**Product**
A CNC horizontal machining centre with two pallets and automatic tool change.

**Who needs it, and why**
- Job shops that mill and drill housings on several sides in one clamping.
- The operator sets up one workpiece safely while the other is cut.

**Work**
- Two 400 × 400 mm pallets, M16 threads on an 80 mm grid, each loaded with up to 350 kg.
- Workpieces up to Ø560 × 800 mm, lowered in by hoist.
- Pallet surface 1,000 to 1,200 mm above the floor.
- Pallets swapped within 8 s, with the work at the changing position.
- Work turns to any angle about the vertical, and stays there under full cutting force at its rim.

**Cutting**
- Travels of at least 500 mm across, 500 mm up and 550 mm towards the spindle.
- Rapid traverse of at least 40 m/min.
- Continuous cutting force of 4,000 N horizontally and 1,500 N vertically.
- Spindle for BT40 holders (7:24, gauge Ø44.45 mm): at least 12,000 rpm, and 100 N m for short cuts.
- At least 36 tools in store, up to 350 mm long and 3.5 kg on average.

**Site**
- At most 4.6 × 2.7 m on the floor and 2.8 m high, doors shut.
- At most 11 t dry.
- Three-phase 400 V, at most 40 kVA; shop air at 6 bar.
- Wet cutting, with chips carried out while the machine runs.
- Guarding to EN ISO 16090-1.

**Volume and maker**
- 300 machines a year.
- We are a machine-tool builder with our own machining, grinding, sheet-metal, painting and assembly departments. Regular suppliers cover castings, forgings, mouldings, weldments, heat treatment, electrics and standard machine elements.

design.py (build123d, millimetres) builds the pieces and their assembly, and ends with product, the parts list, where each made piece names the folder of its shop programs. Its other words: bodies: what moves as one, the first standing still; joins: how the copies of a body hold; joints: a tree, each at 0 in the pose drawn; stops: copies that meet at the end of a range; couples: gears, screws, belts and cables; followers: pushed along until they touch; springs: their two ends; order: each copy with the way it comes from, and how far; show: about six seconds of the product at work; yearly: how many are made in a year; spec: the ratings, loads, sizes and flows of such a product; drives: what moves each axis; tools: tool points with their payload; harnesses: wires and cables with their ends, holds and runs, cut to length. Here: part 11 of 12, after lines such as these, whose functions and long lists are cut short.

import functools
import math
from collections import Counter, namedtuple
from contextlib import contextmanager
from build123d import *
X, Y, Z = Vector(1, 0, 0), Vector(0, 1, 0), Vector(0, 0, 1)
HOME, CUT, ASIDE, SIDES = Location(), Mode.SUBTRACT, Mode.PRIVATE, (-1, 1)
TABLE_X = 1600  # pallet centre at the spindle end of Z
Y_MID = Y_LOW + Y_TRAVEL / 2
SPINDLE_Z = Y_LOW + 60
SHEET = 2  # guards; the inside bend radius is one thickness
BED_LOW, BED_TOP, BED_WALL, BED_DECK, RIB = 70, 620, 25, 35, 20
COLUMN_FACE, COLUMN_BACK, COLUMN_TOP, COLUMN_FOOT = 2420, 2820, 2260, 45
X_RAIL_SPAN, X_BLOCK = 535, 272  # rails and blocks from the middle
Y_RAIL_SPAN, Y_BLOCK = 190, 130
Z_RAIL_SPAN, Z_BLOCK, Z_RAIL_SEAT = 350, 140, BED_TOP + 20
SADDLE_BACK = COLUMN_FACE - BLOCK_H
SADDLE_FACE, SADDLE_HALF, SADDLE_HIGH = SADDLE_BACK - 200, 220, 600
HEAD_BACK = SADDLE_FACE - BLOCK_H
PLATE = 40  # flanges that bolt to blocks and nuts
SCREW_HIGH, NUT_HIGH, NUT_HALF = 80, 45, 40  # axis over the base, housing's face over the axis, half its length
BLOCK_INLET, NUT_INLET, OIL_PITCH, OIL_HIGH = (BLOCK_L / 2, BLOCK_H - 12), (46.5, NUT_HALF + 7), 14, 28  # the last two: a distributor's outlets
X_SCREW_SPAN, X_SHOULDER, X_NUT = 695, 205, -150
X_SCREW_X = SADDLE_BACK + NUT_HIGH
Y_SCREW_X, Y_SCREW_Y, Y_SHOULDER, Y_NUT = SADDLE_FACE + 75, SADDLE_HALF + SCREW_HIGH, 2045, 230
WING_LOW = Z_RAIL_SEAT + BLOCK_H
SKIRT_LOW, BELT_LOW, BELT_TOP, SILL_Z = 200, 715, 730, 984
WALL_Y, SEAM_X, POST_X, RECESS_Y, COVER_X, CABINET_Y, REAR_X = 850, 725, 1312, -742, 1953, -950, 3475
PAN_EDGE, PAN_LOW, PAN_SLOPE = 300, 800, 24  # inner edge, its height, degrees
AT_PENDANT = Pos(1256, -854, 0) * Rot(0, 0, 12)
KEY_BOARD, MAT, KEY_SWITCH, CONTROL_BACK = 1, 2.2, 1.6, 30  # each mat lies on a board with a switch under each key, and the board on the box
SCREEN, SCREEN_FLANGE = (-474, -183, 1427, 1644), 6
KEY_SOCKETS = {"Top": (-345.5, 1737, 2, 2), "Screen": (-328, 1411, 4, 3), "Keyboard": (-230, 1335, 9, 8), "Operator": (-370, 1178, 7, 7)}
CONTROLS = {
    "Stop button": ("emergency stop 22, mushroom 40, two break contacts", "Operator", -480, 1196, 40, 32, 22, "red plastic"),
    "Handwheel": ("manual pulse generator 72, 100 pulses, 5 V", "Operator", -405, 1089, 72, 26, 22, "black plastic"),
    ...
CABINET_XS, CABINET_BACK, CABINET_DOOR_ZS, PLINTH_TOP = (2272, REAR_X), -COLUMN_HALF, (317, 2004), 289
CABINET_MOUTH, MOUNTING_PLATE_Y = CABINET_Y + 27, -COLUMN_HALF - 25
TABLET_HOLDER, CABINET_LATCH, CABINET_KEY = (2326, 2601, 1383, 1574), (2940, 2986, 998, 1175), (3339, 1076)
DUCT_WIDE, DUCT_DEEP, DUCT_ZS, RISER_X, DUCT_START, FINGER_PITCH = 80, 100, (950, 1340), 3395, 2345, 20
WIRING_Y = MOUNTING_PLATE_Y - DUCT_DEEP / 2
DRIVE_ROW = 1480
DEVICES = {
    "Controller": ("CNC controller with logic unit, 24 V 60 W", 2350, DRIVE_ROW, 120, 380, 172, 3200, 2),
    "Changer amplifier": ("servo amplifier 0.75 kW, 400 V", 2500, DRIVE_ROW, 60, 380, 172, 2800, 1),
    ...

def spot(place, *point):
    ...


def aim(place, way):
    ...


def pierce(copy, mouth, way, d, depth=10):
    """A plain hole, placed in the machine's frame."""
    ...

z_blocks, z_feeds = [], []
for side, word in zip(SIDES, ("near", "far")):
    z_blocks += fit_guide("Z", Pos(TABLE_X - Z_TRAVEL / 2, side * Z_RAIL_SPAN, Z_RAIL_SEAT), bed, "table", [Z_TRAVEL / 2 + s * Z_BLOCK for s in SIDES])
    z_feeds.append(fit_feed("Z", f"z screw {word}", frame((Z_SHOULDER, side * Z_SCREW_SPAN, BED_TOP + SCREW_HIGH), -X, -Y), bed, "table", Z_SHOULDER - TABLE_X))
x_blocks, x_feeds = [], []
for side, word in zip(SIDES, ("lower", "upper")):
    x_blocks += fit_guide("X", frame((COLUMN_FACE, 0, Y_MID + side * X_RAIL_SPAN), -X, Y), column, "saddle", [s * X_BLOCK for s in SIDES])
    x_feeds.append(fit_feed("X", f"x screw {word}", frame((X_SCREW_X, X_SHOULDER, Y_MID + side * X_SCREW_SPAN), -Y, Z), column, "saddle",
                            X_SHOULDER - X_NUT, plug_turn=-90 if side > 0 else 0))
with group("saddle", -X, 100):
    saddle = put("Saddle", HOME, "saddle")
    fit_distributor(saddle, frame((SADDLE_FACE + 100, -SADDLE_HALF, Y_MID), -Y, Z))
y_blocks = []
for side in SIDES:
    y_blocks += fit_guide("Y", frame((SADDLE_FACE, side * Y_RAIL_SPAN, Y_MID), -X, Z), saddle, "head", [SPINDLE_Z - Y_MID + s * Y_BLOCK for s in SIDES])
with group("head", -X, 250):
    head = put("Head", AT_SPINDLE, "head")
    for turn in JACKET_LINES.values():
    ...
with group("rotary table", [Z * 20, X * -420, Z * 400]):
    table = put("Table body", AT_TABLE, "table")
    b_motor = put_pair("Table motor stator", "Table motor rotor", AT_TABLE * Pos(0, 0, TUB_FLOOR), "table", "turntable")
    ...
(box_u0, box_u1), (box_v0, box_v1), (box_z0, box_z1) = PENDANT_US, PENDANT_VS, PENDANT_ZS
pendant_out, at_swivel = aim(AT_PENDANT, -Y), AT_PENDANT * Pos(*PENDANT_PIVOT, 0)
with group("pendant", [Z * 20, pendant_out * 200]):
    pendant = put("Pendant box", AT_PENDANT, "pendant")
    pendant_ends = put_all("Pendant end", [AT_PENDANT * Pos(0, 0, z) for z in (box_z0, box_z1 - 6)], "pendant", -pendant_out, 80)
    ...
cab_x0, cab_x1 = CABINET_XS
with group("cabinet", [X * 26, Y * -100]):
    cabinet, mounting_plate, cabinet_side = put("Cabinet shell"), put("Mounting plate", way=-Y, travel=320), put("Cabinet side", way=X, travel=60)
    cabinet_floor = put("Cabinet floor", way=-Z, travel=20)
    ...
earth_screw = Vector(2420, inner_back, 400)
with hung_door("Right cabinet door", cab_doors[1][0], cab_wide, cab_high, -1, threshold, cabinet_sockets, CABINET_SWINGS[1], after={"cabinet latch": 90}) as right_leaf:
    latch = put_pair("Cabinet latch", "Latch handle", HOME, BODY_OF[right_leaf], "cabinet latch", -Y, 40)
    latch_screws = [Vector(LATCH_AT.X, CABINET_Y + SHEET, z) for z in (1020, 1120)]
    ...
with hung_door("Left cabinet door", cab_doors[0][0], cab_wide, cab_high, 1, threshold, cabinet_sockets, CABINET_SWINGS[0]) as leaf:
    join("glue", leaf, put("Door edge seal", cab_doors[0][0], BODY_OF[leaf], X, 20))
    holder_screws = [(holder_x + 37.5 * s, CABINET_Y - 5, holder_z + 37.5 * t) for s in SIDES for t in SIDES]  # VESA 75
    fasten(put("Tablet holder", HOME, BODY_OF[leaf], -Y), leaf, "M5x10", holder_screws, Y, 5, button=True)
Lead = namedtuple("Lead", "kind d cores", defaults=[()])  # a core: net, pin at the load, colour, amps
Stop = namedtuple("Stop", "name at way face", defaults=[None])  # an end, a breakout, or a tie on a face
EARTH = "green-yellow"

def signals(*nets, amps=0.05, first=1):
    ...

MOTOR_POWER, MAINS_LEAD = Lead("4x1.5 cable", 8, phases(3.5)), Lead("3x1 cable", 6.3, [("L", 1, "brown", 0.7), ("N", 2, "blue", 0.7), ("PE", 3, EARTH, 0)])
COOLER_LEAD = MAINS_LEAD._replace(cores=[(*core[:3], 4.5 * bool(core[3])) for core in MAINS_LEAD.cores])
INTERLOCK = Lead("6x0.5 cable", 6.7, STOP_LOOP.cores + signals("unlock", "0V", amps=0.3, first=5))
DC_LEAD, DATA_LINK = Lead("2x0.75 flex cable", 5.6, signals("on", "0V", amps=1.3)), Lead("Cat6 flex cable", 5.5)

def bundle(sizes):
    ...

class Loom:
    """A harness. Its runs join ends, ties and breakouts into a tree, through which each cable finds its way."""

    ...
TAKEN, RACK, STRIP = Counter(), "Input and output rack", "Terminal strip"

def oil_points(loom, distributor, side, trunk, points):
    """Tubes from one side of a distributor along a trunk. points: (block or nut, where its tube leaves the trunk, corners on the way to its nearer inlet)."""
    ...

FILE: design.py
for k, (side, word) in enumerate(zip(SIDES, ("near", "far"))):
    with Loom(f"Z oil {word}") as loom:
        wing_y, under_wing = side * (Z_RAIL_SPAN + 68), Z_RAIL_SEAT + BLOCK_INLET[1]
        trunk = [loom.clip(table, (TABLE_X - side * 140, -390, WING_LOW + 60), Z, X)]
        if side > 0:  # round the table's front
            trunk += [(1370, -380, WING_LOW + 65), (1320, -PAN_EDGE, 735), *[loom.clip(table, (TABLE_X - 269.5, y, 735), -X, Y) for y in (-150, 150)], (1320, PAN_EDGE, 735),
                      (1370, 365, WING_LOW + 65), loom.clip(table, (TABLE_X - 140, 365, WING_LOW + 60), Z, X)]
        turn_x = TABLE_X - 60 if side > 0 else TABLE_X + 190
        on_edge, between = loom.clip(table, (turn_x, wing_y, WING_LOW + 30), Y * side, Z), loom.clip(table, (TABLE_X, side * (Z_RAIL_SPAN + 35), WING_LOW), -Z, Y, after=table)
        oil_points(loom, "Oil distributor-3", -side, (*trunk, (turn_x, wing_y + side * 25, WING_LOW + 85), on_edge, *[(x, wing_y + side * 10, under_wing) for x in (turn_x, TABLE_X)], between),
                   [*[(copy, between, (TABLE_X, side * Z_RAIL_SPAN, under_wing + 5)) for copy in z_blocks[2 * k:2 * k + 2]],
                    (f"Ball nut-{k + 1}", on_edge, (turn_x, wing_y + side * 10, under_wing - 20), (TABLE_X - 10 - 100 * k, wing_y + side * 15, under_wing - 20),
                     (TABLE_X - NUT_INLET[1], wing_y + side * 15, BED_TOP + SCREW_HIGH))])
    with Loom(f"X oil {('lower', 'upper')[k]}") as loom:
        rail_z, gap_x = Y_MID + side * X_RAIL_SPAN, COLUMN_FACE - BLOCK_INLET[1]
        on_back = loom.clip(saddle, (SADDLE_BACK, -160, rail_z - side * 45), X, Z, after=saddle)
        onward, beyond = (loom.run(on_back, *via) for via in ([(gap_x - 8, -160, rail_z), *[loom.clip(saddle, (SADDLE_BACK, y, rail_z), X, Y, after=saddle) for y in (-100, 20, 140)]],
                                                              [loom.clip(saddle, (SADDLE_BACK, -165, rail_z + side * 35), X, Z, after=saddle)]))
        oil_points(loom, "Oil distributor-1", side, (loom.clip(saddle, (2290, -SADDLE_HALF, Y_MID + side * 200), -Y, Z), (2320, -SADDLE_HALF - 15, Y_MID + side * 320),
                                                     (gap_x + 8, -SADDLE_HALF - 15, Y_MID + side * 350), on_back),
                   [(x_blocks[2 * k], on_back, (gap_x - 3, -160, rail_z)), (x_blocks[2 * k + 1], onward, (gap_x - 3, 175, rail_z)),
                    (f"Ball nut-{k + 3}", beyond, (gap_x, -165, rail_z + side * 70), (X_SCREW_X, X_NUT - NUT_INLET[1], rail_z + side * 85))])
    with Loom(f"Y oil {word}") as loom:
        edge_y, gap_x, face_x = side * 255, SADDLE_FACE - BLOCK_INLET[1], HEAD_BACK - PLATE
        if side > 0:  # over the snout
            trunk = [*[loom.clip(head, (face_x, y, SPINDLE_Z + 145), -X, Y) for y in (-90, 90)], (face_x - 6, Y_RAIL_SPAN, SPINDLE_Z + 145), (face_x - 20, Y_RAIL_SPAN, SPINDLE_Z)]
        else:
            trunk = [loom.clip(head, (face_x, -225, SPINDLE_Z - 120), -X, Z), (face_x - 6, -225, SPINDLE_Z - 165), (face_x - 30, edge_y - 15, SPINDLE_Z - 165)]
        on_edge, between = loom.clip(head, (face_x + 15, edge_y, SPINDLE_Z), Y * side, X), loom.clip(head, (HEAD_BACK, side * (Y_RAIL_SPAN + 25), SPINDLE_Z), X, Y)
        nut_z = SPINDLE_Z + Y_NUT - NUT_INLET[1]
        oil_points(loom, "Oil distributor-2", side, (*trunk, (face_x - 30, edge_y + side * 15, SPINDLE_Z), on_edge, (gap_x + 12, edge_y + side * 18, SPINDLE_Z), between),
                   [*[(copy, between, (gap_x - 5, side * Y_RAIL_SPAN, SPINDLE_Z)) for copy in y_blocks[2 * k:2 * k + 2]],
                    *[("Ball nut-5", on_edge, (2130, 265, SPINDLE_Z + 10), (2150, Y_SCREW_Y + 80, nut_z - 30), (Y_SCREW_X, Y_SCREW_Y + 80, nut_z))] * k])

# ---- In the pendant: keys and controls to the sockets on the screen's back

PANEL_NETS = {"Handwheel": ("5V", "A", "GND", "B"), "Override knob": ("1", "2", "common", "4", "8"), "Mode key switch": ("auto", "set-up", "common"), "Start button": ("in", "out", "lamp", "return"),
              "Hold button": ("in", "out", "lamp", "return"), "Pointer stick": ("5V", "x", "GND", "y"), "Power on button": ("in", "out"), "Power off button": ("in", "out"),
              "Door key switch": ("in", "out")}
LOOM_V, SCREEN_BACK = box_v1 - 11, box_v0 + SHEET + 35
for loom_name, words, edge_z, side in (("Lower panel loom", ("Screen", "Keyboard", "Operator"), SCREEN[2], 1), ("Upper panel loom", ("Top",), SCREEN[3], -1)):
    with Loom(loom_name, after=strip) as loom:
        branches, middle_u = [], sum(SCREEN[:2]) / 2
        gather = below = loom.fork(spot(AT_PENDANT, middle_u, LOOM_V, edge_z + side * 30), Z)
        if "Operator" in words:
            below = loom.run(gather, spot(AT_PENDANT, middle_u, LOOM_V, edge_z - 40), loom.clip(pendant, spot(AT_PENDANT, middle_u, box_v0 + SHEET, 1300), -pendant_out, Z), dressed=True)
        for word in words:
            socket_u, socket_z, columns, rows = KEY_SOCKETS[word]
            for reference, net, pins, shift in (("J1", "COL", columns, -rows - 6), ("J2", "ROW", rows, columns + 6)):
                plug = Stop(loom.add("ends", f"{word} board", {"board": f"{word} board-1", "ref": reference, "keyed": "labelled"}),
                            spot(AT_PENDANT, socket_u + shift, box_v0 + 7, socket_z + 2), -pendant_out)
                branches.append((plug, [f"{word.upper()}_{net}{pin + 1}" for pin in range(pins)]))
        branches += [(loom.end(f"{name}-1", "solder", (0, 0, -CONTROL_BACK), -Z, row=Z, pitch=2.5), [f"{name.lower()} {net}" for net in nets])
                     for name, nets in PANEL_NETS.items() if CONTROLS[name][1] in words]
        for k, (source, nets) in enumerate(sorted(branches, key=lambda branch: branch[0].at.X)):
            socket = loom.end(screen, f"JST PH {len(nets)}", (middle_u + 23 * (k + 0.5 - len(branches) / 2), SCREEN_BACK, edge_z + side * 90), Y, row=aim(AT_PENDANT, X), keyed="labelled")
            above = [stop.at - pendant_out * (LOOM_V - spot(AT_PENDANT.inverse(), *stop.at).Y) for stop in (source, socket)]
            loom.run(source, above[0], below if source.at.Z < below.at.Z - 60 else gather, dressed=True)
            loom.run(gather, above[1], socket, dressed=True)
            loom.wires(Lead("AWG26", 1, signals(*nets, amps=0.02)), source, socket)

# ---- In the cabinet

WIRE_DS = {0.75: 2.3, 1.5: 3, 6: 4.8, 16: 7.3}


def wire_set(mm2, colour, amps, *nets):
    return Lead(f"{mm2} mm2", WIRE_DS[mm2], [(net, pin, {"PE": EARTH, "N": "blue"}.get(net, colour), amps * (net != "PE")) for pin, net in enumerate(nets, 1)])


def mains(stage, mm2, amps):
    return wire_set(mm2, "black", amps, *[f"{stage}L{k}" for k in (1, 2, 3)])


LOGIC_SUPPLY = wire_set(1.5, "blue", 4, "+24V", "0V")
# name: (line, then device and side at each end)
LINKS = {
    "Contactor feed": (mains(1, 16, 45), "Main breaker", -1, "Main contactor", 1),
    "Starter feed": (mains(1, 6, 16), "Main breaker", -1, "Motor starters", 1),
    "Auxiliary feed": (mains(1, 6, 2), "Motor starters", 1, "Circuit breakers", 1),
    "Reactor feed": (mains(2, 16, 45), "Main contactor", -1, "Line reactor", 1),
    "Supply module feed": (mains(3, 16, 45), "Line reactor", 1, "Supply module", -1),
    "Control supply feed": (mains(4, 1.5, 1), "Circuit breakers", -1, "Control supply", -1),
    "24 V feed": (wire_set(6, "blue", 20, "+24V", "0V"), "Control supply", -1, STRIP, 1),
    **{f"{device} 24 V": (LOGIC_SUPPLY, STRIP, 1, device, side) for device, side in (("Controller", -1), ("Supply module", -1), ("Safety relay", -1), (RACK, 1))},
    "Stop loops": (wire_set(0.75, "blue", 0.05, "S11", "S12", "S21", "S22"), STRIP, 1, "Safety relay", -1),
    "Door signals": (wire_set(0.75, "blue", 1, "unlock work", "unlock set-up", "unlock magazine"), RACK, 1, STRIP, 1),
    "Drives on": (wire_set(0.75, "blue", 0.5, "contactor A1", "contactor A2"), "Safety relay", 1, "Main contactor", 1),
    "Safety state": (wire_set(0.75, "blue", 0.05, "safe", "reset"), "Safety relay", 1, RACK, 1),
    "Starter coils": (wire_set(0.75, "blue", 0.2, *[f"starter {k}" for k in range(1, 7)], "0V"), RACK, 1, "Motor starters", 1),
    "Rack link": (DATA_LINK, "Controller", -1, RACK, 1),
}
for link_name, (line, *devices) in LINKS.items():
    with Loom(link_name) as loom:
        source, load = loom.terminal(*devices[:2], line), loom.terminal(*devices[2:], line)
        loom.through_ducts(source, load, bundle([line.d] * max(1, len(line.cores))))
        (loom.wires if line.cores else loom.cable)(line, source, load)

# The servo bus runs from the controller along the row of drives, and the DC link back from the supply module.
drive_row = [name for name, entry in DEVICES.items() if entry[2] == DRIVE_ROW]
for pair in zip(drive_row, drive_row[1:]):
    for word, line, by, depth in (("bus", DATA_LINK, "RJ45", 110), ("DC link", wire_set(16, "black", 50, "DC+", "DC-"), "ferrule", 55))[:1 + (pair[0] != "Controller")]:
        with Loom(f"{pair[1]} {word}") as loom:
            source, load = (loom.end(f"{name}-1", by, (DEVICES[name][3] / 2 - 10 * s, -depth, DEVICES[name][4]), Z, row=Y, pitch=16, keyed="labelled") for name, s in zip(pair, SIDES))
            loom.run(source, source.at + Z * 50, load.at + Z * 50, load)
            (loom.wires if line.cores else loom.cable)(line, source, load)

MAINS_ENTRY = Vector(REAR_X, -730, 1850)
pierce(cabinet_side, MAINS_ENTRY, -X, 70)
with Loom("Mains") as loom:
    line = mains("", 16, 50)
    source, load = loom.end("Disconnect switch-1", "ferrule", MAINS_ENTRY + Z * 10, -X, row=Y, pitch=14), loom.terminal("Main breaker", 1, line)
    loom.wires(line, source, loom.run(source, (load.at.X, load.at.Y, source.at.Z), load, dressed=True))

with Loom("Neutral and earth") as loom:
    line = wire_set(16, "blue", 2, "N", "PE")
    source, load = loom.end("Disconnect switch-1", "ferrule", MAINS_ENTRY - Z * 12, -X, row=Y, pitch=14), loom.end(f"{STRIP}-1", "ferrule", (420, -50, DEVICES[STRIP][4]), Z, row=Y, pitch=14)
    on_plate = loom.run(source, (RISER_X - 25, MOUNTING_PLATE_Y - 40, source.at.Z), loom.tie(mounting_plate, (RISER_X, MOUNTING_PLATE_Y, 1640), -Y, Z),
                        loom.tie(mounting_plate, (RISER_X, MOUNTING_PLATE_Y, 1460), -Y, Z))
    in_riser = loom.run(on_plate, loom.fork((RISER_X - 20, WIRING_Y + 31, DUCT_ZS[0] + 90), -Z), cover="ties", dressed=True, **{"in": ducts[2]})
    loom.along_duct(0, in_riser, load, 2 * line.d)
    loom.wires(line, source, load)

with Loom("Bed earth") as loom:
    source, load = loom.end(f"{STRIP}-1", "ferrule", (20, -50, 0), -Z), loom.end(cabinet, "ring M6", earth_screw, X, row=-Y)
    loom.wires(wire_set(16, "", 0, "PE"), source, loom.run(source, (source.at.X, WIRING_Y, 660), loom.tie(mounting_plate, (2590, MOUNTING_PLATE_Y, 490), -Y, Z),
                                                           earth_screw + Vector(170, -32, 0), earth_screw + Vector(60, -4, 0), load, dressed=True))

with Loom("Cooler cable") as loom:
    source, on_plate = loom.terminal("Circuit breakers", 1, MAINS_LEAD), [loom.tie(mounting_plate, (RISER_X - 25, MOUNTING_PLATE_Y, z), -Y, -Z) for z in (1500, 1780)]
    loom.through_ducts(source, on_plate[0], MAINS_LEAD.d)
    loom.cable(COOLER_LEAD, source, loom.run(*on_plate, (3340, MOUNTING_PLATE_Y - 25, 1930), loom.end(cooler, "lead", (3340, CABINET_BACK, 1930), -Y)), "cooler")

with Loom("Cabinet doors") as loom:
    first, *low = [loom.tie(mounting_plate, (x, MOUNTING_PLATE_Y, 480), -Y, X) for x in (2820, 3060, 3300)]
    loom.run(first, *low, (3440, -700, 480), (3455, -880, 480), loom.clip(cabinet_side, (REAR_X - SHEET, -880, 580), -X, Z))
    on_door = loom.run(loom.runs[-1][2], (3425, -915, 780), loom.clip(right_leaf, (3425, CABINET_Y + SHEET, 960), Y, Z), slack=30)  # it twists along the hinge
    loads = [("cabinet key", DC_LEAD, on_door, (3420, -900, CABINET_KEY[1]), (CABINET_KEY[0], -860, CABINET_KEY[1]),
              loom.end("Cabinet key switch-1", "ferrule", (0, 0, -CONTROL_BACK), -Z, row=Z, pitch=6))]
    on_floor = loom.run(first, (2900, -690, 470), (2880, -720, 215), loom.clip(cabinet_floor, (2875, -810, SKIRT_LOW + SHEET), Z, Y))
    for k, word in zip((5, 6), ("left", "right")):
        lead = loom.end(f"Door interlock-{k}", "screw", (0, 15, 0), -Z, pitch=1, after=f"Door interlock-{k}")
        loads.append((f"{word} cabinet door", INTERLOCK, on_floor, (lead.at.X, lead.at.Y, 215), lead))
    for word, line, *via in loads:
        source = loom.terminal(STRIP, -1, line)
        loom.run(source, (source.at.X - 20, MOUNTING_PLATE_Y - 15, 480), first)
        loom.cable(line, source, loom.run(*via), word)
    line = wire_set(6, "", 0, "PE")  # it bonds the door that carries the key switch
    source, load = loom.terminal(STRIP, -1, line), loom.end(right_leaf, "ring M5", latch_screws[0], X, HOME, row=Y)
    loom.run(source, (source.at.X - 20, MOUNTING_PLATE_Y - 15, 480), first)
    loom.wires(line, source, loom.run(on_door, (3425, CABINET_Y + 6, load.at.Z), *[loom.clip(right_leaf, (x, CABINET_Y + SHEET, load.at.Z), Y, X) for x in (3280, 3080)], load))

with Loom("Left door earth") as loom:
    source, door_x = loom.end(f"{STRIP}-1", "ferrule", (6, -50, 0), -Z), cab_x0 + 75
    load = loom.end(leaf, "ring M5", (door_x, CABINET_Y + SHEET, 1080), -Z, HOME, row=Y)  # under the nut of a weld stud
    on_side = loom.run(source, (source.at.X, WIRING_Y, 640), (cab_x0 + 6, WIRING_Y - 15, 640), loom.clip(cabinet, (cab_x0 + SHEET, WIRING_Y - 15, 560), X, Z), (cab_x0 + 5, WIRING_Y - 15, 480),
                       (cab_x0 + 5, -880, 480), loom.clip(cabinet, (cab_x0 + SHEET, -880, 580), X, Z))
    on_door = loom.run(on_side, (door_x, -900, 700), (door_x, -930, 850), loom.clip(leaf, (door_x, CABINET_Y + SHEET, 960), Y, Z), slack=30)
    loom.wires(wire_set(6, "", 0, "PE"), source, loom.run(on_door, load))
